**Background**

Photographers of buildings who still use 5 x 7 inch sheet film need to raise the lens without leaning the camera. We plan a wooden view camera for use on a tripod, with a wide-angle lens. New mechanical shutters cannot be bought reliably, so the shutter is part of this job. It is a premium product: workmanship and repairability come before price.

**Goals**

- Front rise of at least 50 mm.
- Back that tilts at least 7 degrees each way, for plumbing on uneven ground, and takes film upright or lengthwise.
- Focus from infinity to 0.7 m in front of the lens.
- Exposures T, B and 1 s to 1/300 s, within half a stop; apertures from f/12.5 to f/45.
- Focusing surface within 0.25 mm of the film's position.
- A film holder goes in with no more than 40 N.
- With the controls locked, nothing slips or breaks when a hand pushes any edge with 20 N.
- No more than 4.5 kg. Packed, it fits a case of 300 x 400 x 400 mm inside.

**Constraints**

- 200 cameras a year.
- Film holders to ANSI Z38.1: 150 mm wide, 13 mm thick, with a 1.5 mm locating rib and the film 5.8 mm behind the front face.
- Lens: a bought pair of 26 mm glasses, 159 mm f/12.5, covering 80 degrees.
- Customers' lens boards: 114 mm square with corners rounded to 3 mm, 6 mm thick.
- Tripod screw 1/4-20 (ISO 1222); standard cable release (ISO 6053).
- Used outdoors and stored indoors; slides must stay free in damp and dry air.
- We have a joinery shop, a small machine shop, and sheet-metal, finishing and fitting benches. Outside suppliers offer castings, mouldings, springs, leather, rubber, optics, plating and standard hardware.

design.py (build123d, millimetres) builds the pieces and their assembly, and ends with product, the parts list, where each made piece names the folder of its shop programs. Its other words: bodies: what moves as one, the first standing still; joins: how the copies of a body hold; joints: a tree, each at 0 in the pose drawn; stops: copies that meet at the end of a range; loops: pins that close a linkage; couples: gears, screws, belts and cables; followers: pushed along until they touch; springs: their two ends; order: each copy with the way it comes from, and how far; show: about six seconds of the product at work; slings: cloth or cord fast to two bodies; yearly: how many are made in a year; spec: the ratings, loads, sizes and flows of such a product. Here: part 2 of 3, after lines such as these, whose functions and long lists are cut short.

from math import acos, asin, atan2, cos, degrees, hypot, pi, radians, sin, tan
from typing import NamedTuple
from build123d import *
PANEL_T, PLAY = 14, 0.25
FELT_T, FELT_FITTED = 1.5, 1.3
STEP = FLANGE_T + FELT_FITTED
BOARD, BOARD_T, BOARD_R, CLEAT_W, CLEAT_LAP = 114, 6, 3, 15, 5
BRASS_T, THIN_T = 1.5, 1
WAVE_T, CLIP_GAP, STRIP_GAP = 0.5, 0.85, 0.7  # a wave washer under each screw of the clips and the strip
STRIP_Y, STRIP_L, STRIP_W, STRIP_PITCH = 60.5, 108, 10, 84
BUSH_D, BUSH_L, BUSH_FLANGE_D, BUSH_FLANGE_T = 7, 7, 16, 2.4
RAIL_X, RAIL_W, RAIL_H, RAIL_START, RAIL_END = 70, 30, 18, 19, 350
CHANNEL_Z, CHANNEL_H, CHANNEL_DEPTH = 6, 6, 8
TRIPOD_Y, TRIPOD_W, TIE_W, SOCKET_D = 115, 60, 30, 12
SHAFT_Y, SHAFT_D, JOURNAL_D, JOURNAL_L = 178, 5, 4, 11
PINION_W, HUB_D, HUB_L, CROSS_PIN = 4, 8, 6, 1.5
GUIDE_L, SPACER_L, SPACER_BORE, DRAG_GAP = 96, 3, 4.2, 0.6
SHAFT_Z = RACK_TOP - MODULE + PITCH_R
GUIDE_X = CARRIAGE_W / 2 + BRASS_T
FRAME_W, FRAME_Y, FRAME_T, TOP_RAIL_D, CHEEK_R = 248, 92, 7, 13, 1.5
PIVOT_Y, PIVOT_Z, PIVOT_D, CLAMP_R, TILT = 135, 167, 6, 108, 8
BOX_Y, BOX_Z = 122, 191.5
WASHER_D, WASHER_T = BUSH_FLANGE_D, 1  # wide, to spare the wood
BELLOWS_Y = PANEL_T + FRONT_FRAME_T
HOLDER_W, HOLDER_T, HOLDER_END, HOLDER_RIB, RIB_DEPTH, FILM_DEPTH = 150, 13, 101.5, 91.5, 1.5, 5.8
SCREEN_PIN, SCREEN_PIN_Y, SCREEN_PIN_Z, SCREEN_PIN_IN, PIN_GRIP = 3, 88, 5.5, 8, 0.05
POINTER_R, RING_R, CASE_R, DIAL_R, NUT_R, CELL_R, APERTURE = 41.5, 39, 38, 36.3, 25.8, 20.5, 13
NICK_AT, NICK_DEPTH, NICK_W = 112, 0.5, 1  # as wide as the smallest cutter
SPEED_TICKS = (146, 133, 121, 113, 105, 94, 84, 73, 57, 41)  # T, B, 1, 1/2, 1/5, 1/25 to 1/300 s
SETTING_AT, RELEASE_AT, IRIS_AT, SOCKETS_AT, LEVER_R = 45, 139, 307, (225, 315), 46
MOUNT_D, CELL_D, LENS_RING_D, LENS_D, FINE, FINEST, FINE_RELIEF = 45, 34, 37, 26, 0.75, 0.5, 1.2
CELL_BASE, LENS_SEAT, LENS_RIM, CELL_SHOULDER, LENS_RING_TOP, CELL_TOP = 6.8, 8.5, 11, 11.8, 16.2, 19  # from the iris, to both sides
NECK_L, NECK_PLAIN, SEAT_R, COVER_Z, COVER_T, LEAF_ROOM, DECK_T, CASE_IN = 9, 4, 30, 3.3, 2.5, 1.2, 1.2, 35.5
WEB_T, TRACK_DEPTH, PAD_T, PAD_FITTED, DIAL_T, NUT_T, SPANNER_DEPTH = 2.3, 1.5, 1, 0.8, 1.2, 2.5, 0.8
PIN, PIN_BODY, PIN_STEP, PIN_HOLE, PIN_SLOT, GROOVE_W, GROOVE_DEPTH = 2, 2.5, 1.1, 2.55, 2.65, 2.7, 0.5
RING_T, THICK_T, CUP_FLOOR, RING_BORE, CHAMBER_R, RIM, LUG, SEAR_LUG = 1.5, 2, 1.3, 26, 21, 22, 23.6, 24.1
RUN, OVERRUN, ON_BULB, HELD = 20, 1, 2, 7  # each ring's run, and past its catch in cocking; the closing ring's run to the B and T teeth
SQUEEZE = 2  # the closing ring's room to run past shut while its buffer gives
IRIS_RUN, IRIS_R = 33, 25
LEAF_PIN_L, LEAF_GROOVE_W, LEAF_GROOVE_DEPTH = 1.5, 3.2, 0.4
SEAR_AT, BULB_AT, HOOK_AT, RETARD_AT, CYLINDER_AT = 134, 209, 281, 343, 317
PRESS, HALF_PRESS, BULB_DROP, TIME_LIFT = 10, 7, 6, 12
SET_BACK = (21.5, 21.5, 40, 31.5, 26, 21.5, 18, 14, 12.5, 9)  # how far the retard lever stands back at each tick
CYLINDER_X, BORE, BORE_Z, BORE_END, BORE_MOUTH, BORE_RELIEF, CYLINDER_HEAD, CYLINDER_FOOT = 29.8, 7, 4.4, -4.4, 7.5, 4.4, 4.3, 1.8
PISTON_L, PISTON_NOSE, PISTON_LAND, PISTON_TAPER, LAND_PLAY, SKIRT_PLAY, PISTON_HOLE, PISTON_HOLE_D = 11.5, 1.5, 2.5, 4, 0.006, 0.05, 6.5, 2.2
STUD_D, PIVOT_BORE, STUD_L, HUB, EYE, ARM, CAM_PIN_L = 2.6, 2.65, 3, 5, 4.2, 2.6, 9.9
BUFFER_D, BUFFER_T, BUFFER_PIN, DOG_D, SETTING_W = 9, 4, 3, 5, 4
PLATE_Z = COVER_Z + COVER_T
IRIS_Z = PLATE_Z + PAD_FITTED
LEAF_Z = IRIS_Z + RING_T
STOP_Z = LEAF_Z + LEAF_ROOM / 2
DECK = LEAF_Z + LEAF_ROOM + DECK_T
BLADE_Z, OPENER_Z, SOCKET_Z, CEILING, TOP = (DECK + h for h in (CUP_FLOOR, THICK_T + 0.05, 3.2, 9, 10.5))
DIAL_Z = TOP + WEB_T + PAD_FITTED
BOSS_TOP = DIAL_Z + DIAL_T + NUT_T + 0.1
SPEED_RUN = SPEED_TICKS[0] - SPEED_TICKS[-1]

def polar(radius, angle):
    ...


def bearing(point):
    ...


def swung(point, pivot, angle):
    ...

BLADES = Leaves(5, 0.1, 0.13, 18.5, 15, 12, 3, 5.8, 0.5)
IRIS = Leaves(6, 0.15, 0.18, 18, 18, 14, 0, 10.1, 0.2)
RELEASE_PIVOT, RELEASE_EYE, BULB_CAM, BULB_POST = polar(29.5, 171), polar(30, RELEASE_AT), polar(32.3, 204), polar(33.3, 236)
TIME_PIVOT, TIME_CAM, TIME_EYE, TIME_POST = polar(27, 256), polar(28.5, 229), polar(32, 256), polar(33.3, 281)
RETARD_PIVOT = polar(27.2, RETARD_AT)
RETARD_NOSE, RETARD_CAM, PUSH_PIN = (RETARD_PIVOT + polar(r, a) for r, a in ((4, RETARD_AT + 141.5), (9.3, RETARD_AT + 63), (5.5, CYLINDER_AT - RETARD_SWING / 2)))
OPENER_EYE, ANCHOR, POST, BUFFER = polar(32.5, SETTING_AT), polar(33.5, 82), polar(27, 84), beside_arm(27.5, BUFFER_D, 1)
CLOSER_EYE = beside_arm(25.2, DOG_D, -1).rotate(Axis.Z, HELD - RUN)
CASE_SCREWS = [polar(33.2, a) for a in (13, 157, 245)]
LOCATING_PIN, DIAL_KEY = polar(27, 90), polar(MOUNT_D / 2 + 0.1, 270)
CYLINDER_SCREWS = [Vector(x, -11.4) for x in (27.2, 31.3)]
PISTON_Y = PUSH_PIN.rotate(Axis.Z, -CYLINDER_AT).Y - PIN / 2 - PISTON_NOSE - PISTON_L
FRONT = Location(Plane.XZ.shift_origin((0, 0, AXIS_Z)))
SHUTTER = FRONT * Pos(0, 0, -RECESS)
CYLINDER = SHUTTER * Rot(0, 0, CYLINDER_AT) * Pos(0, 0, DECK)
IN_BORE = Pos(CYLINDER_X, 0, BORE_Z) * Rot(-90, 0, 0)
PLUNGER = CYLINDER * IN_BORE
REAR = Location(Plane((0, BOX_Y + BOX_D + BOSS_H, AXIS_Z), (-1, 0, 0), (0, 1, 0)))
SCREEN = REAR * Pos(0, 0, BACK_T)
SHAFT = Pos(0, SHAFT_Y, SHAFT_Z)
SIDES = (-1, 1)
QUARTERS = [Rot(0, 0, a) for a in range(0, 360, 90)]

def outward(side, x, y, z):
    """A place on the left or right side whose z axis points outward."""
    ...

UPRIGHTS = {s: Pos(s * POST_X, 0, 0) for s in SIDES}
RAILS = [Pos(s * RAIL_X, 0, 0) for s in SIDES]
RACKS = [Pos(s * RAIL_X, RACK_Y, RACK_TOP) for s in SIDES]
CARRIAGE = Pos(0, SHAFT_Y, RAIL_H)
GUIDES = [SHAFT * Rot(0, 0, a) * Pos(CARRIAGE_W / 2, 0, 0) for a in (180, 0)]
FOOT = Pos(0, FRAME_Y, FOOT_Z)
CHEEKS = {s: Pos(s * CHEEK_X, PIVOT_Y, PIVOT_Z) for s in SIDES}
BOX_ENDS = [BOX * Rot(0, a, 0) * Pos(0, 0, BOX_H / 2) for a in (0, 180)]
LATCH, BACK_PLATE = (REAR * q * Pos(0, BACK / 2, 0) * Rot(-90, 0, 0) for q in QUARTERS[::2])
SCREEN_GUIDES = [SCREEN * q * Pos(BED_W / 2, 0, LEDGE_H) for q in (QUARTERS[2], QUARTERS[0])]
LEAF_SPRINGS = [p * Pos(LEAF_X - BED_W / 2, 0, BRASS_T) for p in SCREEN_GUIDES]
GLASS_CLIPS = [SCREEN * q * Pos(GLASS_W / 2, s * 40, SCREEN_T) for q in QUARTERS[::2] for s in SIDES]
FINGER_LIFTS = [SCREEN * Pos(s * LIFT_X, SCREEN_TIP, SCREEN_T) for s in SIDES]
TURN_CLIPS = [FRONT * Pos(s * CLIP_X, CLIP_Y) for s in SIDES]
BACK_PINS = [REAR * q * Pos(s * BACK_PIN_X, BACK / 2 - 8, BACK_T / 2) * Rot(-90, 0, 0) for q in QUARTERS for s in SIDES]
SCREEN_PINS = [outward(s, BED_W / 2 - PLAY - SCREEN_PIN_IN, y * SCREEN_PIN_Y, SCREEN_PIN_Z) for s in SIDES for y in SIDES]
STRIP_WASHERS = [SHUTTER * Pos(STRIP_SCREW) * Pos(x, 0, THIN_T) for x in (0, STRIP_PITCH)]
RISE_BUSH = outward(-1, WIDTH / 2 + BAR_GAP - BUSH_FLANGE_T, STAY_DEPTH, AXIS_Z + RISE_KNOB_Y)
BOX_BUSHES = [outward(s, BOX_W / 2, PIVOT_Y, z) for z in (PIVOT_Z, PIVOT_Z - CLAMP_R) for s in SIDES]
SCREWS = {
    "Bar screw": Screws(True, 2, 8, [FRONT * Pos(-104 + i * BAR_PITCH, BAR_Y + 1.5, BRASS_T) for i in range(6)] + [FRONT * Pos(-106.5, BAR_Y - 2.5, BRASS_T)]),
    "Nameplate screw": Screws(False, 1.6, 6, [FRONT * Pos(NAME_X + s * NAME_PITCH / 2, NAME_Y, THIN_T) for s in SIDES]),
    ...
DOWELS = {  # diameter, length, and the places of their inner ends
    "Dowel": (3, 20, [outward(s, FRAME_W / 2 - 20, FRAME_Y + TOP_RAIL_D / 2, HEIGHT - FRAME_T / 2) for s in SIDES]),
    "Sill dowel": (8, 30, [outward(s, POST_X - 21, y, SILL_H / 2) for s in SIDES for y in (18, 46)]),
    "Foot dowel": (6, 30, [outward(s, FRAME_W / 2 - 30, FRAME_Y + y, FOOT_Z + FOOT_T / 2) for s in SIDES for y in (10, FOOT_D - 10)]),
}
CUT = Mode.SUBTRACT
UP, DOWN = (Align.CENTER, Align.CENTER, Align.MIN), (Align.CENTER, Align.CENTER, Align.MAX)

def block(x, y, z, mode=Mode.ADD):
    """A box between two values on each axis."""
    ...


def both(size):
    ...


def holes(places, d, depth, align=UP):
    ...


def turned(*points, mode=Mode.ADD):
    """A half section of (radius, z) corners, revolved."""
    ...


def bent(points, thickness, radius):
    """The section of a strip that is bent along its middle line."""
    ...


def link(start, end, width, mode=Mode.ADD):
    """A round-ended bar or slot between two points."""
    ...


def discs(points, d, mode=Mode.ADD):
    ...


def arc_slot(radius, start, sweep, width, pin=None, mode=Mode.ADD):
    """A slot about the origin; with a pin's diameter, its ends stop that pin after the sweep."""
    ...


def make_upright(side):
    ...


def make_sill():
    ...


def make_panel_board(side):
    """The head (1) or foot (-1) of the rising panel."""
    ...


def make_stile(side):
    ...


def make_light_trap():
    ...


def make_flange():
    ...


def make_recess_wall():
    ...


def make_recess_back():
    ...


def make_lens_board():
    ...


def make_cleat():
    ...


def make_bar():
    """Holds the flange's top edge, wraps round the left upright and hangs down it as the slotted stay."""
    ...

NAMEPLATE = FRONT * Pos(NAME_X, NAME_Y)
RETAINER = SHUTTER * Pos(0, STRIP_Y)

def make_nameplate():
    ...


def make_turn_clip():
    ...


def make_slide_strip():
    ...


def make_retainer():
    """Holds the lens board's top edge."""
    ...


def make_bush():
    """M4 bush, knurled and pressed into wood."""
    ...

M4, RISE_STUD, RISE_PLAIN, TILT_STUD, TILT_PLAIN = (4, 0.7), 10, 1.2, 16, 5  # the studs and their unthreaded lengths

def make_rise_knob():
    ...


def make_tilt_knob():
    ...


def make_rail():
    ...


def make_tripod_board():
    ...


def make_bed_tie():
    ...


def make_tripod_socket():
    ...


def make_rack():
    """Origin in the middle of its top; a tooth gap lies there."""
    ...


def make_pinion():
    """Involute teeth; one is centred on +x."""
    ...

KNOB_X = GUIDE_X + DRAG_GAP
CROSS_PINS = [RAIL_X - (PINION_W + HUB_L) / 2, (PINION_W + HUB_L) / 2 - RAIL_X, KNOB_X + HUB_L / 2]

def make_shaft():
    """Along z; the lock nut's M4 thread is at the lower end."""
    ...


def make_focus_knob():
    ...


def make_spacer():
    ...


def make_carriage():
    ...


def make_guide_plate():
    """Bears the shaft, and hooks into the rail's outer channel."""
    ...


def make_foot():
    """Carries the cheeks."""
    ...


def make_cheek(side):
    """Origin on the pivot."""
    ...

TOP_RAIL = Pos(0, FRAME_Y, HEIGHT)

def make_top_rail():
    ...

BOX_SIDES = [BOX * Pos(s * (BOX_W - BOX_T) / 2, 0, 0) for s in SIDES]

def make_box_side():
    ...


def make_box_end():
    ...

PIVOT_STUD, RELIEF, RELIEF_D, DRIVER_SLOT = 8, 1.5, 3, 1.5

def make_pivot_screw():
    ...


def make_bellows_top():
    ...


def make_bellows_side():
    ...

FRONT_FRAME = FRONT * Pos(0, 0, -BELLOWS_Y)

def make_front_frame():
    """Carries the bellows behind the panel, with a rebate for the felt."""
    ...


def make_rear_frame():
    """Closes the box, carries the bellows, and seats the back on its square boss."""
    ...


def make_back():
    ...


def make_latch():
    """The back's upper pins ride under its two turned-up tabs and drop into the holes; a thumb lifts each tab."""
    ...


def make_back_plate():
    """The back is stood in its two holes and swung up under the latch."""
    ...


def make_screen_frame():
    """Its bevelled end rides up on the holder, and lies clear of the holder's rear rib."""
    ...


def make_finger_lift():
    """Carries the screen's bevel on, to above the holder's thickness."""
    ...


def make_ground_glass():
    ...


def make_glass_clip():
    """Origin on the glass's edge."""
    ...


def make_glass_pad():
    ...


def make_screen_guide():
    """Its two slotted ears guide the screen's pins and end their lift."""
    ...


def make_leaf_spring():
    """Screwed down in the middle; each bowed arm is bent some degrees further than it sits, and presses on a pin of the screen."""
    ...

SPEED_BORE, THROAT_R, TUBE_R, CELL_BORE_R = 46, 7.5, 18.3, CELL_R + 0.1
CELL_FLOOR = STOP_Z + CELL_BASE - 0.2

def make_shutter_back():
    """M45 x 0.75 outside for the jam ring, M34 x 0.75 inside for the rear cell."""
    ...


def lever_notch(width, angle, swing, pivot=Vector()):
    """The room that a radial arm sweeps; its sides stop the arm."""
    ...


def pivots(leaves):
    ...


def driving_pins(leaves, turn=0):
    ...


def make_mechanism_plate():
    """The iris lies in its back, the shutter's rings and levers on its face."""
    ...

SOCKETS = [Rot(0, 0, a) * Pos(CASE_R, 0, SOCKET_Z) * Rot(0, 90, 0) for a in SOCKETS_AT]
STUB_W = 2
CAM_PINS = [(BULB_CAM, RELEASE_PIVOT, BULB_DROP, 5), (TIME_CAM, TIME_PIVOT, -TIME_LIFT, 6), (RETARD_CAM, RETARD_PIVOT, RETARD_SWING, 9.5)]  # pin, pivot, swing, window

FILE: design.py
def make_case():
    """Its boss bears the speed ring, M45 x 0.75 for the dial nut and M34 x 0.75 for the front cell, which lies sunk in it."""
    spigot, boss, mount, cell = RING_BORE / 2 - 0.05, SPEED_BORE / 2 - 0.04, MOUNT_D / 2, CELL_D / 2
    over_ring, shoulder, relief = OPENER_Z + RING_T + 0.05, STOP_Z + CELL_SHOULDER, CELL_FLOOR + FINE_RELIEF
    with BuildPart() as case:
        turned((THROAT_R, DECK), (CASE_R, DECK), (CASE_R, TOP), (boss, TOP), (boss, DIAL_Z), (mount, DIAL_Z), (mount, BOSS_TOP - 0.4), (mount - 0.4, BOSS_TOP),
               (CELL_BORE_R, BOSS_TOP), (CELL_BORE_R, shoulder), (cell, shoulder), (cell, relief), (cell + 0.1, relief), (cell + 0.1, CELL_FLOOR), (11, CELL_FLOOR), (THROAT_R, OPENER_Z + 0.4))
        with BuildSketch(Plane.XY.offset(DECK)) as room:
            Circle(CASE_IN)
            discs(CASE_SCREWS, 5.2, CUT)
            fillet(room.vertices().filter_by(lambda v: any((Vector(v) - p).length < 2.7 for p in CASE_SCREWS) and hypot(v.X, v.Y) > CASE_IN - 0.01), 1.6)
        extrude(amount=OPENER_Z - DECK, mode=CUT)
        for radius, top in (spigot, over_ring), (TUBE_R, CEILING):
            with BuildSketch(Plane.XY.offset(DECK)):
                add(room.sketch_local)
                Circle(radius, mode=CUT)
            extrude(amount=top - DECK, mode=CUT)
        with BuildSketch(Plane.XY.offset(DECK)):
            lever_notch(SETTING_W, SETTING_AT - RUN - OVERRUN, RUN + OVERRUN + 3)  # wider than the buffer gives
            lever_notch(STUB_W, RELEASE_AT, PRESS, RELEASE_PIVOT)
        extrude(amount=2 * THICK_T + 0.3, mode=CUT)
        holes([Pos(0, 0, DECK) * Pos(p) for p in CASE_SCREWS], 2, 7.5)
        for pin, pivot, swing, window in CAM_PINS:
            holes([Pos(0, 0, CEILING) * Pos((pin + swung(pin, pivot, swing)) / 2)], window, TOP - CEILING)
        holes([Pos(0, 0, CEILING) * Pos(POST)], 2.1, TOP - CEILING)
        holes(SOCKETS, 4, CASE_R - CASE_IN + 0.5, DOWN)
        with BuildSketch(Plane.XY.offset(DIAL_Z)):
            link(DIAL_KEY, DIAL_KEY * 1.1, 2)
        extrude(amount=BOSS_TOP - DIAL_Z, mode=CUT)
    return case.part


def cam_track(pins, side, far_wall, spare):
    """A track of the speed ring, from its pin's place at each tick; the pin bears on the inner (-1) or outer (1) wall, which has a flat at each tick."""
    stations = [(pin.length + side * PIN_BODY / 2, bearing(pin) + SPEED_TICKS[0] - tick + s * 1.5) for pin, tick in zip(pins, SPEED_TICKS) for s in SIDES]
    stations[0], stations[-1] = (stations[0][0], stations[0][1] - spare), (stations[-1][0], stations[-1][1] + spare)
    start, end = stations[0][1], stations[-1][1]
    with BuildSketch(mode=Mode.PRIVATE) as track:
        with BuildLine():
            for (r0, a0), (r1, a1) in zip(stations, stations[1:]):
                ThreePointArc(polar(r0, a0), polar((r0 + r1) / 2, a0 + (a1 - a0) % 360 / 2), polar(r1, a1))
            CenterArc((0, 0), far_wall, start, (end - start) % 360)
            ends = [Line(polar(r, a), polar(far_wall, a)) for r, a in (stations[0], stations[-1])]
        make_face()
        fillet([v for v in track.vertices() if any(line.distance_to(v) < 0.01 for line in ends)], 1.1)
    return track.sketch


TRACKS = [
    ([swung(BULB_CAM, RELEASE_PIVOT, a) for a in [BULB_DROP] * 2 + [0.3] * 8], -1, 34, 2),  # the bulb tooth can drop in on T and B only
    ([swung(TIME_CAM, TIME_PIVOT, a) for a in [0] + [-9] * 9], 1, 24.3, 3),  # the time hook on T only
    ([swung(RETARD_CAM, RETARD_PIVOT, a) for a in SET_BACK], -1, 34.3, 5),
]


def make_speed_ring():
    rim_h = DIAL_Z + DIAL_T + 0.3 - TOP
    with BuildPart() as ring:
        turned((SPEED_BORE / 2, 0), (RING_R, 0), (RING_R, rim_h), (DIAL_R + 0.2, rim_h), (DIAL_R + 0.2, WEB_T), (SPEED_BORE / 2, WEB_T))
        fillet(ring.edges().group_by(Axis.Z)[-1].sort_by(SortBy.RADIUS)[-1], 1.8)
        with BuildSketch():  # pointer
            Polygon(polar(RING_R - 1, SPEED_TICKS[0] - 5), polar(POINTER_R, SPEED_TICKS[0]), polar(RING_R - 1, SPEED_TICKS[0] + 5), align=None)
        extrude(amount=WEB_T)
        with BuildSketch(Plane.XY.offset(rim_h)):
            link(polar(DIAL_R, NICK_AT), polar(RING_R, NICK_AT), NICK_W)
        extrude(amount=-NICK_DEPTH, mode=CUT)
        with BuildSketch():
            for track in TRACKS:
                add(cam_track(*track))
            arc_slot(POST.length, bearing(POST), SPEED_RUN, PIN + 0.2, PIN)
        extrude(amount=TRACK_DEPTH, mode=CUT)
    return ring.part


DIAL_FIELDS = [(32.8, 40, 107), (32.8, 232, 83), (28.3, 65, 55), (28.3, 240, 68)]  # radius, start, sweep
IRIS_TICKS = [IRIS_AT - turn for turn in (0, 9, 18, 25, 30, IRIS_RUN)]  # f/12.5 to f/64, over the pointer's run only
TICK_R, TICK_W, TICK_DEPTH, FIELD_W, FIELD_DEPTH = (34.9, 36), 0.15, 0.3, 3.6, 0.2


def make_dial():
    with BuildPart() as dial:
        with BuildSketch():
            Circle(DIAL_R)
            Circle(DIAL_KEY.length, mode=CUT)
            discs([DIAL_KEY], 1.8)  # a key in the case's boss
        extrude(amount=DIAL_T)
        with BuildSketch(Plane.XY.offset(DIAL_T)):
            for field in DIAL_FIELDS:
                arc_slot(*field, FIELD_W)
        extrude(amount=-FIELD_DEPTH, mode=CUT)
        with BuildSketch(Plane.XY.offset(DIAL_T)), Locations(*[Rot(0, 0, a) * Pos(sum(TICK_R) / 2, 0) for a in (*SPEED_TICKS, *IRIS_TICKS)]):
            Rectangle(TICK_R[1] - TICK_R[0], TICK_W)
        extrude(amount=-TICK_DEPTH, mode=CUT)
    return dial.part


def spanner_slots(top):
    """Two notches across a threaded ring's rim."""
    block(both(2 * RING_R), both(DRIVER_SLOT), (top - SPANNER_DEPTH, top), CUT)


def make_ring_nut():
    """M45 x 0.75: one clamps the dial, one the shutter to its board."""
    with BuildPart() as nut:
        turned((MOUNT_D / 2, 0), (NUT_R, 0), (NUT_R, NUT_T - 0.5), (NUT_R - 0.5, NUT_T), (MOUNT_D / 2, NUT_T))
        spanner_slots(NUT_T)
    return nut.part


def make_friction_felt():
    """Keeps the speed ring and the iris ring where they are set."""
    return make_washer(PAD_T, SPEED_BORE + 0.2, 2 * IRIS_R)


SOCKET_BORE, MOUTH_DEPTH, SOCKET_STUB, SOCKET_RELIEF_D = 2, 5, 2.4, 3.3
CABLE_THREAD, CABLE_LEAD = (3, 0.5), 3.8  # takes the taper thread of a cable release (ISO 6053), but is tapped straight behind a cone
SOCKET_TOP, BEAD_D, WAIST_D, WAIST_Z, WAIST_W, FLARE = 9.5, 6, 3.8, 3.2, 0.8, 0.6


def make_socket():
    """M4 x 0.5 into the case; a cable release screws into the left one, and the right one vents the case."""
    bore, mouth, lead, relief, bead, waist = (d / 2 for d in (SOCKET_BORE, CABLE_THREAD[0], CABLE_LEAD, SOCKET_RELIEF_D, BEAD_D, WAIST_D))
    above, floor = WAIST_Z + WAIST_W, SOCKET_TOP - MOUTH_DEPTH
    with BuildPart() as socket:
        turned((bore, -SOCKET_STUB), (2, -SOCKET_STUB), (2, -1), (relief, -1), (relief, 0), (bead, 0), (bead, WAIST_Z - FLARE), (waist, WAIST_Z), (waist, above),
               (bead, above + FLARE), (bead, 5.6), (2.3, 6.2), (2.3, SOCKET_TOP), (lead, SOCKET_TOP), (mouth, SOCKET_TOP - (lead - mouth) / tan(radians(30))), (mouth, floor), (bore, floor))
    return socket.part


# Shutter: moving parts

def ratchet(face, radius=LUG):
    """A lug that is caught by its leading face, and ramps under the tooth when the shutter is cocked."""
    Polygon(polar(RIM - 0.5, face - 12), polar(radius, face - 2), polar(radius, face), polar(RIM - 0.5, face), align=None)


def tooth(face, tip):
    Polygon(polar(27, face), polar(27, face + 4.5), polar(tip + 0.3, face + 3), polar(tip, face), align=None)


def finger_stub(angle):
    side = STUB_W / 2
    with Locations(Rot(0, 0, angle)):
        Polygon((30, -side), (LEVER_R - 1.5, -side), (LEVER_R - 1.2, -2.2), (LEVER_R, -2.2), (LEVER_R, 2.2), (LEVER_R - 1.2, 2.2), (LEVER_R - 1.5, side), (30, side), align=None)


OPENED, DWELL_SPARE = RUN - HELD, 7  # the retard lever's nose stays on its step when the ring overruns
BLADE_PIVOTS, BLADE_PINS = pivots(BLADES), driving_pins(BLADES, OPENED)


def make_opening_ring():
    """Carries the blades' pivots and the setting arm, and is the lid of their chamber."""
    with BuildPart() as ring:
        with BuildSketch():
            Circle(RIM)
            link(polar(RIM, SETTING_AT), polar(RING_R, SETTING_AT), SETTING_W)
            finger_stub(SETTING_AT)
            discs([OPENER_EYE], HUB)
            ratchet(SEAR_AT + RUN, SEAR_LUG)
            Circle(RING_BORE / 2, mode=CUT)
            discs([*BLADE_PIVOTS, OPENER_EYE], PIN, CUT)
        extrude(amount=RING_T)
        with BuildSketch():
            for pin in BLADE_PINS:
                arc_slot(BLADES.pin_r, bearing(pin) - HELD - OVERRUN, RUN + OVERRUN + SQUEEZE, GROOVE_W)
        extrude(amount=GROOVE_DEPTH, mode=CUT)
    return ring.part

def make_closing_ring():
    """A shallow cup that shuts the blades in; it has a lug each for B and T, and a step that swings the retard lever."""
    with BuildPart() as ring:
        with BuildSketch():
            Circle(RIM)
            discs([CLOSER_EYE], HUB)
            link(CLOSER_EYE, CLOSER_EYE * 0.8, 4)
            ratchet(BULB_AT + HELD - ON_BULB)
            ratchet(HOOK_AT)
            with BuildLine():
                dwell = CenterArc((0, 0), RETARD_NOSE.length, bearing(RETARD_NOSE) - OPENED - DWELL_SPARE, OPENED + DWELL_SPARE + 0.5)
                Polyline(dwell @ 1, (0, 0), dwell @ 0)
            make_face()
            Circle(RING_BORE / 2, mode=CUT)
            discs([*BLADE_PINS, CLOSER_EYE], PIN, CUT)
        extrude(amount=THICK_T)
        holes([(0, 0, CUP_FLOOR)], 2 * CHAMBER_R, THICK_T)
        with BuildSketch(Plane.XY.offset(CUP_FLOOR)):
            for pivot in BLADE_PIVOTS:
                arc_slot(BLADES.pivot_r, bearing(pivot) - OPENED - SQUEEZE, RUN + OVERRUN + SQUEEZE, GROOVE_W, PIN_BODY)
        extrude(amount=-GROOVE_DEPTH, mode=CUT)
    return ring.part


def slot_angle(leaves, turn=0):
    """Direction of a leaf's slot, once the driving pin has fallen back by an angle."""
    reach = driving_pins(leaves, turn)[0] - pivots(leaves)[0]
    return bearing(reach) - degrees(asin(leaves.offset / reach.length))


def slotted_leaf(leaves, corners, hollow=0):
    """A thin leaf whose pivot lies on +x, drawn about the lens axis with its pin at the slot's start."""
    pivot, start, way = pivots(leaves)[0], driving_pins(leaves)[0], polar(1, slot_angle(leaves))
    with BuildPart() as leaf:
        with BuildSketch():
            Polygon(*corners, start, pivot, align=None)
            link(pivot, start, 4.5)
            for width, mode in (4.5, Mode.ADD), (PIN_SLOT, CUT):
                link(start - way * leaves.spare, start + way * leaves.slot, width, mode)
            discs([pivot], PIN_HOLE, CUT)
            if hollow:
                Circle(hollow / 2, mode=CUT)
        extrude(amount=leaves.thickness)
    return leaf.part


def make_blade():
    """It passes the lens axis by 2.4 when shut, and still overlaps its neighbours when open."""
    return slotted_leaf(BLADES, [(17.5, 2), (15, 2.4), (-6.5, 2.4), (-3.2, -4), (4, -9.5), (11, -8.5)])


def make_iris_leaf():
    """Long enough to stay between its neighbours at full aperture."""
    return slotted_leaf(IRIS, [polar(6, -40), polar(6, -160), (-10, -5), (-6, -10.5), (2, -13), (10, -9)], APERTURE)


def make_iris_ring():
    """Its arm lies on +x and is bent forward as the pointer; the ends of the leaves' pivots run in its slots."""
    reach = RING_R + 0.5 + RING_T / 2
    with BuildPart() as ring:
        with BuildSketch(Plane.XZ):
            add(bent([(IRIS_R - 1, RING_T / 2), (reach, RING_T / 2), (reach, DIAL_Z - IRIS_Z)], RING_T, RING_T))
        extrude(amount=1.5, both=True)
        Cylinder(IRIS_R, RING_T, align=UP)
        holes([(0, 0)], RING_BORE, RING_T)
        holes(driving_pins(IRIS, IRIS_AT), PIN, RING_T)
        with BuildSketch():
            for pivot in pivots(IRIS):
                arc_slot(IRIS.pivot_r, bearing(pivot) - IRIS_AT, IRIS_RUN, LEAF_GROOVE_W)
        extrude(amount=RING_T, mode=CUT)
    return ring.part


def lever_eyes(pivot, *eyes):
    discs([pivot], HUB)
    discs(eyes, EYE)
    discs([pivot], PIVOT_BORE, CUT)
    discs(eyes, PIN, CUT)


def make_release_lever():
    """Its tooth holds the opening ring. Its tail takes the cable's plunger, lets the bulb lever drop, and then lifts the time lever."""
    knee, heel, toe = polar(27, SEAR_AT + 2), polar(33.2, 222), polar(33.2, 229)
    with BuildPart() as lever:
        with BuildSketch():
            for end in RELEASE_EYE, RELEASE_PIVOT:
                link(knee, end, 3.5)
            waist = BULB_CAM + polar(PIN_BODY / 2 + 1.5, 20)
            for start, end in (RELEASE_PIVOT, waist), (waist, polar(30, 213)), (polar(30, 213), heel), (heel, toe):
                link(start, end, 3)
            tooth(SEAR_AT, RIM + 0.4)
            finger_stub(RELEASE_AT)
            lever_eyes(RELEASE_PIVOT, RELEASE_EYE)
        extrude(amount=THICK_T)
    return lever.part


def make_bulb_lever():
    """On B and T it follows the release in, and its tooth holds the closing ring."""
    elbow = polar(27.5, BULB_AT + 1)
    with BuildPart() as lever:
        with BuildSketch():
            for end in RELEASE_PIVOT, BULB_CAM:
                link(elbow, end, 3)
            tooth(BULB_AT, LUG + 0.6)
            lever_eyes(RELEASE_PIVOT, BULB_CAM)
        extrude(amount=THICK_T)
    return lever.part


def make_time_lever():
    """On T its hook drops in before the bulb tooth lets go, and holds the closing ring until the next press."""
    with BuildPart() as lever:
        with BuildSketch():
            for end in TIME_CAM, TIME_EYE, polar(26.2, HOOK_AT + 1):
                link(TIME_PIVOT, end, ARM)
            tooth(HOOK_AT, RIM + 0.3)
            lever_eyes(TIME_PIVOT, TIME_CAM, TIME_EYE)
        extrude(amount=RING_T)
    return lever.part


def make_retard_lever():
    """The closing ring pushes its nose; one pin pushes the piston, the other reads the speed cam."""
    with BuildPart() as lever:
        with BuildSketch():
            Polygon(RETARD_NOSE, RETARD_PIVOT, RETARD_PIVOT + polar(4.5, RETARD_AT + 75), align=None)
            for end in PUSH_PIN, RETARD_CAM:
                link(RETARD_PIVOT, end, ARM)
            lever_eyes(RETARD_PIVOT, PUSH_PIN, RETARD_CAM)
        extrude(amount=RING_T)
    return lever.part


def shouldered(shank, *outline):
    """A pin whose shank, below z = 0, is pressed into a reamed hole up to the shoulder."""
    press = PIN / 2 + 0.01
    with BuildPart() as pin:
        turned((0, -shank), (press - 0.1, -shank), (press, 0.15 - shank), (press, 0), *outline, (0, outline[-1][1]))
    return pin.part


def make_stud(grip=RING_T):
    head = grip + 0.05
    return shouldered(STUD_L, (STUD_D / 2, 0), (STUD_D / 2, head), (2, head), (2, head + 0.8))


def make_release_stud():
    return make_stud(2 * THICK_T + 0.05)


def make_blade_pin():
    return shouldered(PIN_STEP, (PIN_BODY / 2, 0), (PIN_BODY / 2, PIN_STEP))


def make_leaf_pin():
    """Reaches past the leaves into the piece opposite, so that none can slip over its end."""
    return shouldered(PIN_STEP, (PIN_BODY / 2, 0), (PIN_BODY / 2, LEAF_PIN_L))


def make_cam_pin():
    return shouldered(RING_T - 0.05, (PIN_BODY / 2, 0), (PIN_BODY / 2, CAM_PIN_L))


def make_buffer():
    """Damping rubber; it stops the setting arm."""
    return make_washer(BUFFER_T, BUFFER_PIN - 0.1, BUFFER_D)


def make_dog_buffer():
    """Damping rubber, stretched over its pin; it stops the closing ring against the setting arm, which cocks that ring by it."""
    return make_washer(RING_T, PIN - 0.3, DOG_D)


HEAD_Y, BLEED_DEPTH, BLEED_D = BORE_END - CYLINDER_HEAD, 3.9, 0.8
FLAP_T, FLAP_BORE, FLAP_D, VALVE_HOLE_D = 0.2, 1.2, 6.6, 0.8
VALVE_HOLES = [polar(2.3, a) for a in (225, 315)]  # in the half of the head away from the foot


def make_cylinder():
    """The bleed screw in its head trims the slow speeds, and is then locked with a dot of lacquer; sliding it under its two screws trims the fast ones."""
    x = (CYLINDER_X - 4.5, CYLINDER_X + 4.5)
    with BuildPart() as cylinder:
        block(x, (HEAD_Y, BORE_MOUTH), (0, 2 * BORE_Z))
        with BuildSketch():
            Polygon((x[0], -13.5), (x[1] - 1.7, -13.5), (x[1], HEAD_Y), (x[0], HEAD_Y), align=None)
        extrude(amount=CYLINDER_FOOT)
        for start, d, depth in (BORE_END, BORE, 20), (BORE_END, BORE + 0.2, BORE_RELIEF), (HEAD_Y, 2, BLEED_DEPTH), (HEAD_Y, BLEED_D, CYLINDER_HEAD):
            holes([IN_BORE * Pos(0, 0, start)], d, depth)
        holes(CYLINDER_SCREWS, 2.5, CYLINDER_FOOT)
        holes([IN_BORE * Pos(0, 0, HEAD_Y) * Pos(p) for p in VALVE_HOLES], VALVE_HOLE_D, CYLINDER_HEAD)
    return cylinder.part


def make_piston():
    """Runs dry, lapped to suit its bore. The further it stands back, the more of its taper and land leave the bore's relief and throttle the air."""
    land, skirt, hole, top = (BORE - LAND_PLAY) / 2, (BORE - SKIRT_PLAY) / 2, PISTON_HOLE_D / 2, PISTON_L + PISTON_NOSE
    with BuildPart() as piston:
        turned((0, PISTON_HOLE), (hole, PISTON_HOLE), (hole, 0), (land, 0), (land, PISTON_LAND), (skirt, PISTON_LAND + PISTON_TAPER), (skirt, PISTON_L), (2, PISTON_L), (2, top), (0, top))
    return piston.part


def make_valve_flap():
    """Soft rubber, glued inside the cylinder's head by the half nearest the foot; the other half lifts off two holes as the piston returns."""
    return make_washer(FLAP_T, FLAP_BORE, FLAP_D)


class Coil(NamedTuple):
    """A coil spring between two points of the shutter."""
    wire: float
    outer: float
    coils: int
    free: float
    start: Vector
    end: Vector


def hooked(eye, post, z, eye_d=PIN):
    """The ends of a spring that is hooked on two pins."""
    way = (post - eye).normalized()
    return [(SHUTTER * Pos(0, 0, z) * Pos(p)).position for p in (eye + way * eye_d / 2, post - way * PIN / 2)]


NECK = 1.65
SPRING_Z, TIME_SPRING_Z = (z + 6 - NECK for z in (OPENER_Z, DECK + 0.05))
COILS = {
    "Opening spring": Coil(0.35, 3, 28, 14.2, *hooked(OPENER_EYE, ANCHOR, SPRING_Z)),
    "Closing spring": Coil(0.3, 2.8, 36, 15.5, *hooked(CLOSER_EYE, POST, SPRING_Z)),
    "Release spring": Coil(0.4, 3, 33, 18, *hooked(RELEASE_EYE, ANCHOR, SPRING_Z)),
    "Bulb spring": Coil(0.25, 2.4, 28, 11.5, *hooked(BULB_CAM, BULB_POST, SPRING_Z, PIN_BODY)),
    "Time spring": Coil(0.25, 2.4, 20, 9, *hooked(TIME_EYE, TIME_POST, TIME_SPRING_Z)),
    "Piston spring": Coil(0.15, 2, 28, 16, *[(PLUNGER * Pos(0, 0, z)).position for z in (BORE_END + FLAP_T, PISTON_Y + PISTON_HOLE)]),
}


def make_coil(name):
    coil = COILS[name]
    return make_washer((coil.end - coil.start).length, coil.outer - 2 * coil.wire, coil.outer)


# Lens: two equal cells close about the iris, from which z counts. Nothing cuts off a ray at 42 degrees.

LENS_RING_Z, RING_RELIEF = LENS_RING_TOP - 2.5, 1


def make_lens_cell():
    """M34 x 0.75 outside, M37 x 0.5 inside."""
    thread, inner, seat = CELL_D / 2, LENS_RING_D / 2, LENS_D / 2 + 0.1
    relief, floor = CELL_SHOULDER - FINE_RELIEF, LENS_RING_Z - RING_RELIEF
    with BuildPart() as cell:
        turned((11.5, CELL_BASE), (thread - 0.5, CELL_BASE), (thread, CELL_BASE + 0.5), (thread, relief), (thread - 0.5, relief), (thread - 0.5, CELL_SHOULDER),
               (CELL_R, CELL_SHOULDER), (CELL_R, CELL_TOP - 0.4), (CELL_R - 0.4, CELL_TOP), (inner + 0.8, CELL_TOP), (inner, CELL_TOP - 0.8),
               (inner, LENS_RING_Z), (inner + 0.1, LENS_RING_Z), (inner + 0.1, floor), (15.5, floor), (13.6, LENS_RIM - 0.2), (seat, LENS_RIM - 0.2), (seat, LENS_SEAT), (11.5, LENS_SEAT))
        spanner_slots(CELL_TOP)
    return cell.part


def make_lens_ring():
    """M37 x 0.5; its cone presses the glass onto its seat."""
    thread = LENS_RING_D / 2
    with BuildPart() as ring:
        turned((12.2, LENS_RIM), (13.4, LENS_RIM), (16.1, LENS_RING_Z), (thread, LENS_RING_Z), (thread, LENS_RING_TOP), (17.5, LENS_RING_TOP), (12.2, LENS_RIM + 0.3))
        spanner_slots(LENS_RING_TOP)
    return ring.part


def make_lens():
    """A deep meniscus with a flat rim."""
    with BuildPart() as lens:
        with BuildSketch(Plane.XZ):
            with BuildLine():
                Polyline((11, LENS_SEAT), (LENS_D / 2, LENS_SEAT), (LENS_D / 2, LENS_RIM), (12, LENS_RIM))
                RadiusArc((12, LENS_RIM), (0, LENS_RIM + 5), -17)
                Line((0, LENS_RIM + 5), (0, LENS_SEAT + 3.9))
                RadiusArc((0, LENS_SEAT + 3.9), (11, LENS_SEAT), 17.4)
            make_face()
        revolve(axis=Axis.Z)
    return lens.part


# Bought parts

def make_wood_screw(screws):
    r, length = screws.d / 2, screws.length
    with BuildPart() as screw:
        turned((0, -length), (0.1 * r, -length), (r, 2.4 * r - length), *([(r, -r), (2 * r, 0)] if screws.countersunk else [(r, 0), (2 * r, 0), (2 * r, 1.4 * r)]), (0, 0 if screws.countersunk else 1.4 * r))
        top = screw.edges().filter_by(GeomType.CIRCLE).group_by(Axis.Z)[-1]
        if not screws.countersunk:
            fillet(top, 1.2 * r)
        block(both(4 * r), both(0.5 * r), (top[0].center().Z - 0.6 * r, 2 * r), CUT)
    return screw.part


def make_m2_screw(length, countersunk):
    with BuildPart() as screw:
        turned((0, -length), (1, -length), *([(1, -1.25), (2.25, 0), (0, 0)] if countersunk else [(1, 0), (2, 0), (2, 0.7), (1.2, 1.6), (0, 1.6)]))
    return screw.part


def make_bleed_screw():
    with BuildPart() as screw:
        turned((0, -4), (0.5, -4), (0.5, -2.9), (1, -2.4), (1, 0), (0, 0))
        block(both(2), both(0.3), (-0.8, 0), CUT)
    return screw.part


def make_pin(d, length):
    with BuildPart() as pin:
        Cylinder(d / 2, length, align=UP)
        chamfer(pin.edges().filter_by(GeomType.CIRCLE), d / 10)
    return pin.part


def make_anchor(length):
    """A pin with a neck for a spring's loop."""
    with BuildPart() as anchor:
        add(make_pin(PIN, length))
        with Locations((0, 0, length - NECK)):
            Torus(PIN / 2 + 0.1, 0.5, mode=CUT)
    return anchor.part


def make_washer(thickness, bore=4.3, outside=9):
    with BuildPart() as washer:
        Cylinder(outside / 2, thickness, align=UP)
        Hole(bore / 2)
    return washer.part


def make_lock_nut():
    with BuildPart() as nut:
        turned((2, 0), (4, 0), (4, 5.5), (8, 5.5), (8, 9.5), (2, 9.5))
    return nut.part


def placed(part, places):
    return [place * part for place in places]


def screws(name):
    return placed(make_wood_screw(SCREWS[name]), SCREWS[name].places)


def dowels(name):
    d, length, places = DOWELS[name]
    return placed(make_pin(d - 0.05, length), places)


def on_level(part, z, points, flip=0):
    return placed(part, [level(z) * Pos(p) * Rot(flip, 0, 0) for p in points])


def anchors(length, neck_z, points):
    return on_level(make_anchor(length), neck_z + NECK - length, points)


def coil(name):
    start, end = COILS[name][-2:]
    return Location(Plane(start, z_dir=end - start)) * make_coil(name)


def level(z):
    return SHUTTER * Pos(0, 0, z)


def leaf_places(leaves, z, swing=0):
    return [level(z + i * leaves.pitch) * Pos(p) * Rot(0, 0, bearing(p) + swing) * Pos(-leaves.pivot_r, 0) for i, p in enumerate(pivots(leaves))]


BLADE_SWING = slot_angle(BLADES, OPENED) - slot_angle(BLADES)
BLADE_PLACES, LEAF_PLACES = leaf_places(BLADES, BLADE_Z + 0.06, BLADE_SWING), leaf_places(IRIS, LEAF_Z + 0.07)
CELLS = [level(STOP_Z), level(STOP_Z) * Rot(180, 0, 0)]
BELLOWS = Pos(0, BELLOWS_Y, BOX_Z)
TILT_KNOBS = [outward(s, FRAME_W / 2, PIVOT_Y, PIVOT_Z - CLAMP_R) for s in SIDES]
ON_SHAFT = SHAFT * Rot(0, 90, 0)
PINIONS = [SHAFT * Rot(0, 0, a) * Pos(RAIL_X, 0, 0) * Rot(0, 90, 0) for a in (180, 0)]

if __name__ == "__main__":
    assembly = Compound(children=[
        make_sill(),  # Sill-1
        UPRIGHTS[-1] * make_upright(-1),  # Left upright-1
        UPRIGHTS[1] * make_upright(1),  # Right upright-1
        *dowels("Sill dowel"),  # Sill dowel
        *placed(make_rail(), RAILS),  # Rail
        Pos(0, TRIPOD_Y, 0) * make_tripod_board(),  # Tripod board-1
        Pos(0, RAIL_END - TIE_W / 2, 0) * make_bed_tie(),  # Bed tie-1
        Pos(0, TRIPOD_Y, CHANNEL_Z + CHANNEL_H) * make_tripod_socket(),  # Tripod socket-1
        *placed(make_rack(), RACKS),  # Rack
        *placed(make_bush(), [*BOX_BUSHES, RISE_BUSH]),  # Bush
        RISE_BUSH * Pos(0, 0, BUSH_FLANGE_T + BRASS_T) * make_rise_knob(),  # Rise knob-1
        FRONT * make_panel_board(1),  # Panel head-1
        FRONT * make_panel_board(-1),  # Panel foot-1
        FRONT * make_stile(-1),  # Left stile-1
        FRONT * make_stile(1),  # Right stile-1
        FRONT * make_bar(),  # Bar-1
        NAMEPLATE * make_nameplate(),  # Nameplate-1
        *placed(make_turn_clip(), TURN_CLIPS),  # Turn clip
        *placed(make_washer(WAVE_T, 2.2, 5), [p * Pos(0, 0, BRASS_T) for p in TURN_CLIPS]),  # Clip washer
        *placed(make_light_trap(), [FRONT * Pos(0, 0, -z) for z in (STEP, PANEL_T + FELT_FITTED)]),  # Light trap
        *placed(make_flange(), [FRONT * q for q in QUARTERS]),  # Flange
        *placed(make_recess_wall(), [FRONT * q for q in QUARTERS]),  # Recess wall
        SHUTTER * make_recess_back(),  # Recess back-1
        SHUTTER * make_lens_board(),  # Lens board-1
        *placed(make_cleat(), [SHUTTER * q for q in QUARTERS[::2]]),  # Cleat
        SHUTTER * Pos(0, -STRIP_Y) * make_slide_strip(),  # Slide strip-1

        *placed(make_washer(WAVE_T, 2.2, 5), STRIP_WASHERS),  # Strip washer
        RETAINER * make_retainer(),  # Retainer-1
        FRONT_FRAME * make_front_frame(),  # Front frame-1
        *placed(make_bellows_top(), [BELLOWS * Rot(0, a, 0) for a in (0, 180)]),  # Bellows top

        *placed(make_bellows_side(), [BELLOWS * Rot(0, a, 0) for a in (-90, 90)]),  # Bellows side
        CARRIAGE * make_carriage(),  # Carriage-1
        *placed(make_guide_plate(), GUIDES),  # Guide plate
        ON_SHAFT * make_shaft(),  # Shaft-1
        *placed(make_pinion(), PINIONS),  # Pinion
        ON_SHAFT * Pos(0, 0, KNOB_X) * make_focus_knob(),  # Focus knob-1
        *placed(make_pin(CROSS_PIN, HUB_D), [SHAFT * Pos(x, 0, -HUB_D / 2) for x in CROSS_PINS]),  # Cross pin
        ON_SHAFT * Pos(0, 0, GUIDE_X) * make_washer(WAVE_T),  # Drag washer-1
        outward(-1, GUIDE_X, SHAFT_Y, SHAFT_Z) * make_spacer(),  # Spacer-1
        outward(-1, GUIDE_X + SPACER_L, SHAFT_Y, SHAFT_Z) * make_lock_nut(),  # Lock nut-1
        FOOT * make_foot(),  # Foot-1
        CHEEKS[-1] * make_cheek(-1),  # Left cheek-1
        CHEEKS[1] * make_cheek(1),  # Right cheek-1
        *dowels("Foot dowel"),  # Foot dowel
        TOP_RAIL * make_top_rail(),  # Top rail-1
        *dowels("Dowel"),  # Dowel
        *placed(make_box_side(), BOX_SIDES),  # Box side
        *placed(make_box_end(), BOX_ENDS),  # Box end
        *placed(make_pivot_screw(), [p * Pos(0, 0, BUSH_FLANGE_T) for p in BOX_BUSHES[:2]]),  # Pivot screw
        *placed(make_washer(WASHER_T, outside=WASHER_D), TILT_KNOBS),  # Washer
        *placed(make_tilt_knob(), [p * Pos(0, 0, WASHER_T) for p in TILT_KNOBS]),  # Tilt knob
        REAR * make_rear_frame(),  # Rear frame-1
        REAR * make_back(),  # Back-1
        *placed(make_pin(2, 10), BACK_PINS),  # Back pin
        LATCH * make_latch(),  # Latch-1
        BACK_PLATE * make_back_plate(),  # Back plate-1
        *placed(make_screen_guide(), SCREEN_GUIDES),  # Screen guide
        *placed(make_leaf_spring(), LEAF_SPRINGS),  # Leaf spring
        SCREEN * make_screen_frame(),  # Screen frame-1
        *placed(make_finger_lift(), FINGER_LIFTS),  # Finger lift
        *placed(make_pin(SCREEN_PIN, 25), [SCREEN * p for p in SCREEN_PINS]),  # Screen pin
        SCREEN * Pos(0, 0, FILM_DEPTH) * make_ground_glass(),  # Ground glass-1
        *placed(make_glass_pad(), GLASS_CLIPS),  # Glass pad
        *placed(make_glass_clip(), GLASS_CLIPS),  # Glass clip
        SHUTTER * make_shutter_back(),  # Shutter back-1
        *on_level(make_pin(PIN, 6), -3, [LOCATING_PIN]),  # Locating pin
        SHUTTER * make_mechanism_plate(),  # Mechanism plate-1
        SHUTTER * make_case(),  # Case-1
        level(TOP) * make_speed_ring(),  # Speed ring-1
        level(DIAL_Z) * make_dial(),  # Dial-1
        *placed(make_ring_nut(), [level(DIAL_Z + DIAL_T), level(-BOARD_T) * Rot(180, 0, 0)]),  # Ring nut
        *placed(make_friction_felt(), [level(PLATE_Z), level(DIAL_Z - PAD_T)]),  # Friction felt
        *placed(make_socket(), [SHUTTER * p for p in SOCKETS]),  # Socket
        *placed(make_lens_cell(), CELLS),  # Lens cell
        *placed(make_lens(), CELLS),  # Lens
        *placed(make_lens_ring(), CELLS),  # Lens ring
        level(IRIS_Z) * Rot(0, 0, IRIS_AT) * make_iris_ring(),  # Iris ring-1
        *placed(make_iris_leaf(), LEAF_PLACES),  # Iris leaf
        *on_level(make_leaf_pin(), DECK - DECK_T, pivots(IRIS), 180),  # Leaf pivot
        *on_level(make_leaf_pin(), LEAF_Z, driving_pins(IRIS)),  # Leaf pin
        level(DECK) * make_closing_ring(),  # Closing ring-1
        level(OPENER_Z) * make_opening_ring(),  # Opening ring-1
        *placed(make_blade(), BLADE_PLACES),  # Blade
        *on_level(make_blade_pin(), OPENER_Z, BLADE_PIVOTS, 180),  # Blade pivot
        *on_level(make_blade_pin(), BLADE_Z, BLADE_PINS),  # Blade pin
        *on_level(make_buffer(), DECK, [BUFFER]),  # Buffer
        *on_level(make_pin(BUFFER_PIN, 8), DECK + BUFFER_T - 8, [BUFFER]),  # Buffer pin
        *on_level(make_dog_buffer(), DECK + THICK_T, [CLOSER_EYE]),  # Dog buffer
        level(OPENER_Z) * make_release_lever(),  # Release lever-1
        level(DECK) * make_bulb_lever(),  # Bulb lever-1
        level(DECK) * make_time_lever(),  # Time lever-1
        level(DECK) * make_retard_lever(),  # Retard lever-1
        *on_level(make_release_stud(), DECK, [RELEASE_PIVOT]),  # Release stud
        *on_level(make_stud(), DECK, [TIME_PIVOT, RETARD_PIVOT]),  # Stud
        *on_level(make_cam_pin(), DECK, [BULB_CAM + (0, 0, THICK_T), TIME_CAM + (0, 0, RING_T), RETARD_CAM + (0, 0, RING_T)]),  # Cam pin
        *on_level(make_pin(PIN, 6), DECK + 0.05, [PUSH_PIN]),  # Push pin
        *anchors(6, SPRING_Z, [OPENER_EYE, RELEASE_EYE, TIME_EYE + (0, 0, TIME_SPRING_Z - SPRING_Z)]),  # Spring pin
        *anchors(8, SPRING_Z, [CLOSER_EYE]),  # Closing pin
        *anchors(8, TIME_SPRING_Z, [TIME_POST]),  # Time post
        *anchors(12, SPRING_Z, [ANCHOR, BULB_POST]),  # Anchor post
        *on_level(make_pin(PIN, 16), TOP + TRACK_DEPTH - 0.3 - 16, [POST]),  # Spring post
        CYLINDER * make_cylinder(),  # Cylinder-1
        PLUNGER * Pos(0, 0, BORE_END) * make_valve_flap(),  # Valve flap-1
        PLUNGER * Pos(0, 0, PISTON_Y) * make_piston(),  # Piston-1
        PLUNGER * Pos(0, 0, HEAD_Y - 0.15) * Rot(180, 0, 0) * make_bleed_screw(),  # Bleed screw-1
        coil("Opening spring"),  # Opening spring-1
        coil("Closing spring"),  # Closing spring-1
        coil("Release spring"),  # Release spring-1
        coil("Bulb spring"),  # Bulb spring-1
        coil("Time spring"),  # Time spring-1
        coil("Piston spring"),  # Piston spring-1
        *placed(make_m2_screw(4, False), [CYLINDER * Pos(0, 0, CYLINDER_FOOT) * Pos(p) for p in CYLINDER_SCREWS]),  # Cylinder screw
        *on_level(make_m2_screw(12, True), COVER_Z, CASE_SCREWS, 180),  # Case screw
        *screws("Bar screw"),  # Bar screw
        *screws("Nameplate screw"),  # Nameplate screw
        *screws("Clip screw"),  # Clip screw
        *screws("Strip screw"),  # Strip screw
        *screws("Retainer screw"),  # Retainer screw
        *screws("Bellows screw"),  # Bellows screw
        *screws("Upright screw"),  # Upright screw
        *screws("Rail screw"),  # Rail screw
        *screws("Rack screw"),  # Rack screw
        *screws("Stop screw"),  # Stop screw
        *screws("Guide screw"),  # Guide screw
        *screws("Foot screw"),  # Foot screw
        *screws("Cheek screw"),  # Cheek screw
        *screws("Box screw"),  # Box screw
        *screws("Latch screw"),  # Latch screw
        *screws("Spring screw"),  # Spring screw
        *screws("Glass screw"),  # Glass screw
        *screws("Lift screw"),  # Lift screw
    ])

# The product

X, Y, Z = Vector(1, 0, 0), Vector(0, 1, 0), Vector(0, 0, 1)
RED_POLISH, MATT_BLACK = "#98300c mahogany", "black paint"
MAHOGANY, CHERRY, PLY = ("mahogany", RED_POLISH), ("cherry", "cherry"), ("plywood", RED_POLISH)
SHEET_BRASS, ROD_BRASS, DARK_BRASS, PLATED = ("brass C260", "brass"), ("brass C360", "brass"), ("brass C360", "blackened steel"), ("brass C260", "nickel")
BLACK_ALU, BLACK_STEEL, FELT = ("aluminium 6061-T6", "black anodised aluminium"), ("spring steel", "blackened steel"), ("felt", "black felt")
MADE = {
    MAHOGANY: ["Sill", "Left upright", "Right upright", "Panel head", "Panel foot", "Left stile", "Right stile", "Flange", "Lens board", "Cleat",
               "Foot", "Left cheek", "Right cheek", "Top rail", "Box side", "Box end"],
    ("mahogany", "dark grey paint"): ["Recess wall"],
    CHERRY: ["Rail", "Tripod board", "Bed tie"],
    PLY: ["Recess back", "Carriage"],
    ("plywood", MATT_BLACK): ["Front frame", "Rear frame", "Back", "Screen frame"],
    SHEET_BRASS: ["Bar", "Turn clip", "Slide strip", "Retainer", "Guide plate", "Screen guide", "Glass clip", "Back plate", "Finger lift", "Bulb lever", "Time lever", "Retard lever"],
    ("brass C260", "blackened steel"): ["Nameplate", "Dial"],
    ROD_BRASS: ["Tripod socket", "Rack", "Bush", "Shaft", "Pinion", "Spacer", "Cylinder"],
    DARK_BRASS: ["Rise knob", "Tilt knob", "Focus knob", "Pivot screw"],
    ("brass C360", MATT_BLACK): ["Lens ring"],
    ("brass C360", "nickel"): ["Socket", "Lens cell"],
    PLATED: ["Iris ring", "Release lever"],
    BLACK_ALU: ["Shutter back", "Mechanism plate", "Case", "Ring nut", "Closing ring"],
    ("aluminium 6061-T6", "aluminium"): ["Speed ring", "Opening ring"],
    ("stainless steel 303", "stainless steel"): ["Piston", "Stud", "Release stud", "Cam pin", "Blade pin", "Blade pivot", "Leaf pin", "Leaf pivot"],
    BLACK_STEEL: ["Blade", "Iris leaf", "Leaf spring"],
    ("stainless spring steel 301", "stainless steel"): ["Latch"],
    ("spring steel", "steel"): list(COILS),
    FELT: ["Light trap", "Glass pad", "Friction felt"],
    ("rubber NBR", "black rubber"): ["Buffer", "Dog buffer", "Valve flap"],  # buffers: high-nitrile damping compound, 70 Shore A, rebound 15% at most; flap: soft sheet, 50 Shore A
    ("leather", "#3a3a3c leather"): ["Bellows top", "Bellows side"],
}
BOUGHT = {"Drag washer": "DIN137 M4", "Clip washer": "DIN137 M2", "Strip washer": "DIN137 M2", "Lock nut": "DIN466 M4", "Cylinder screw": "ISO7045 M2x4", "Case screw": "ISO10642 M2x12"}


def thread(male, d, pitch, start, end):
    return {"male": male, "d": d, "pitch": pitch, "from": [0, 0, start], "to": [0, 0, end]}


pieces = {name: {"folder": name.lower().replace(" ", "_"), "material": material, "finish": finish} for (material, finish), names in MADE.items() for name in names}
pieces |= {name: {"bought": standard} for name, standard in BOUGHT.items()}
for name, s in SCREWS.items():
    pieces[name] = {"bought": f"slotted brass wood screw DIN {97 if s.countersunk else 96} {s.d}x{s.length}", "material": "brass", "finish": "brass",
                    "threads": [thread(True, s.d, -0.45 * s.d, -s.d / 2, -s.length)]}
for name in "Blade", "Leaf":
    pieces[f"{name} pivot"]["folder"] = pieces[f"{name} pin"]["folder"]
for name in "Recess back", "Lens board", "Cleat":  # on the side that faces the film
    pieces[name]["inside"] = MATT_BLACK
for name, length in ("Spring pin", 6), ("Time post", 8), ("Closing pin", 8), ("Anchor post", 12):
    pieces[name] = {"bought": f"grooved pin with neck DIN 1469 2 x {length}", "material": "steel", "finish": "steel"}
for name, size in ("Back pin", "2 x 10"), ("Screen pin", "3 x 25"), ("Push pin", "2 x 6"), ("Locating pin", "2 x 6"), ("Spring post", "2 x 16"), ("Buffer pin", "3 x 8"):
    pieces[name] = {"bought": f"grooved pin ISO 8740 {size}", "material": "stainless steel", "finish": "stainless steel"}
for name, (d, length, _) in DOWELS.items():
    pieces[name] = {"bought": f"beech dowel {d} x {length}", "material": "beech", "finish": "beech"}
pieces["Washer"] = {"bought": f"brass washer 4.3 x {WASHER_D} x {WASHER_T}", "material": "brass", "finish": "brass"}
pieces["Bleed screw"] = {"bought": "slotted set screw with dog point ISO 7435 M2 x 4", "material": "stainless steel", "finish": "stainless steel"}
pieces["Cross pin"] = {"bought": "spring pin ISO 8752 1.5 x 8", "material": "spring steel", "finish": "blackened steel"}
pieces["Ground glass"] = {"bought": "ground glass 127 x 178 x 2", "material": "glass", "finish": "frosted glass", "grams": 112}
pieces["Lens"] = {"bought": "achromatic meniscus 26 mm, half of a 159 mm f/12.5 wide-angle pair", "material": "glass", "finish": "clear", "grams": 6}
for name in "Latch", "Leaf spring":
    pieces[name]["flexible"] = True

for name, threads in {
    "Bush": [thread(False, *M4, BUSH_FLANGE_T, -BUSH_L)],
    "Rise knob": [thread(True, *M4, -RISE_PLAIN, -RISE_STUD)],
    "Tilt knob": [thread(True, *M4, -TILT_PLAIN, -TILT_STUD)],
    "Pivot screw": [thread(True, *M4, -RELIEF, -PIVOT_STUD)],
    "Shutter back": [thread(True, MOUNT_D, FINE, -NECK_PLAIN, -NECK_L), thread(False, CELL_D, FINE, PLATE_Z, STOP_Z - CELL_SHOULDER)],
    "Case": [thread(True, MOUNT_D, FINE, DIAL_Z + DIAL_T, BOSS_TOP), thread(False, CELL_D, FINE, STOP_Z + CELL_SHOULDER, CELL_FLOOR + FINE_RELIEF),
             *[{"male": False, "d": 4, "pitch": FINEST, "from": [*(p * Pos(0, 0, -3)).position], "to": [*p.position]} for p in SOCKETS]],
    "Ring nut": [thread(False, MOUNT_D, FINE, 0, NUT_T)],
    "Lens cell": [thread(True, CELL_D, FINE, CELL_SHOULDER - FINE_RELIEF, CELL_BASE), thread(False, LENS_RING_D, FINEST, CELL_TOP, LENS_RING_Z)],
    "Lens ring": [thread(True, LENS_RING_D, FINEST, LENS_RING_Z, LENS_RING_TOP)],
    "Socket": [thread(True, 4, FINEST, -1, -SOCKET_STUB), thread(False, *CABLE_THREAD, SOCKET_TOP, SOCKET_TOP - MOUTH_DEPTH + 1)],
    "Bleed screw": [thread(True, 2, 0.4, 0, -2.4)],
}.items():
    pieces[name]["threads"] = threads


def each(name, count, first=1):
    return [f"{name}-{i}" for i in range(first, first + count)]


def one(*names):
    return [f"{name}-1" for name in names]


def two(*names):
    return [copy for name in names for copy in each(name, 2)]


def fixing(*names):
    return [copy for name in names for copy in each(name, len(SCREWS[name].places))]


def joined(kind, firsts, seconds):
    """Pairs two lists of copies; a list of one is paired with every copy of the other."""
    return [[a, b, kind] for a, b in zip(firsts * len(seconds) if len(firsts) == 1 else firsts, seconds * len(firsts) if len(seconds) == 1 else seconds)]
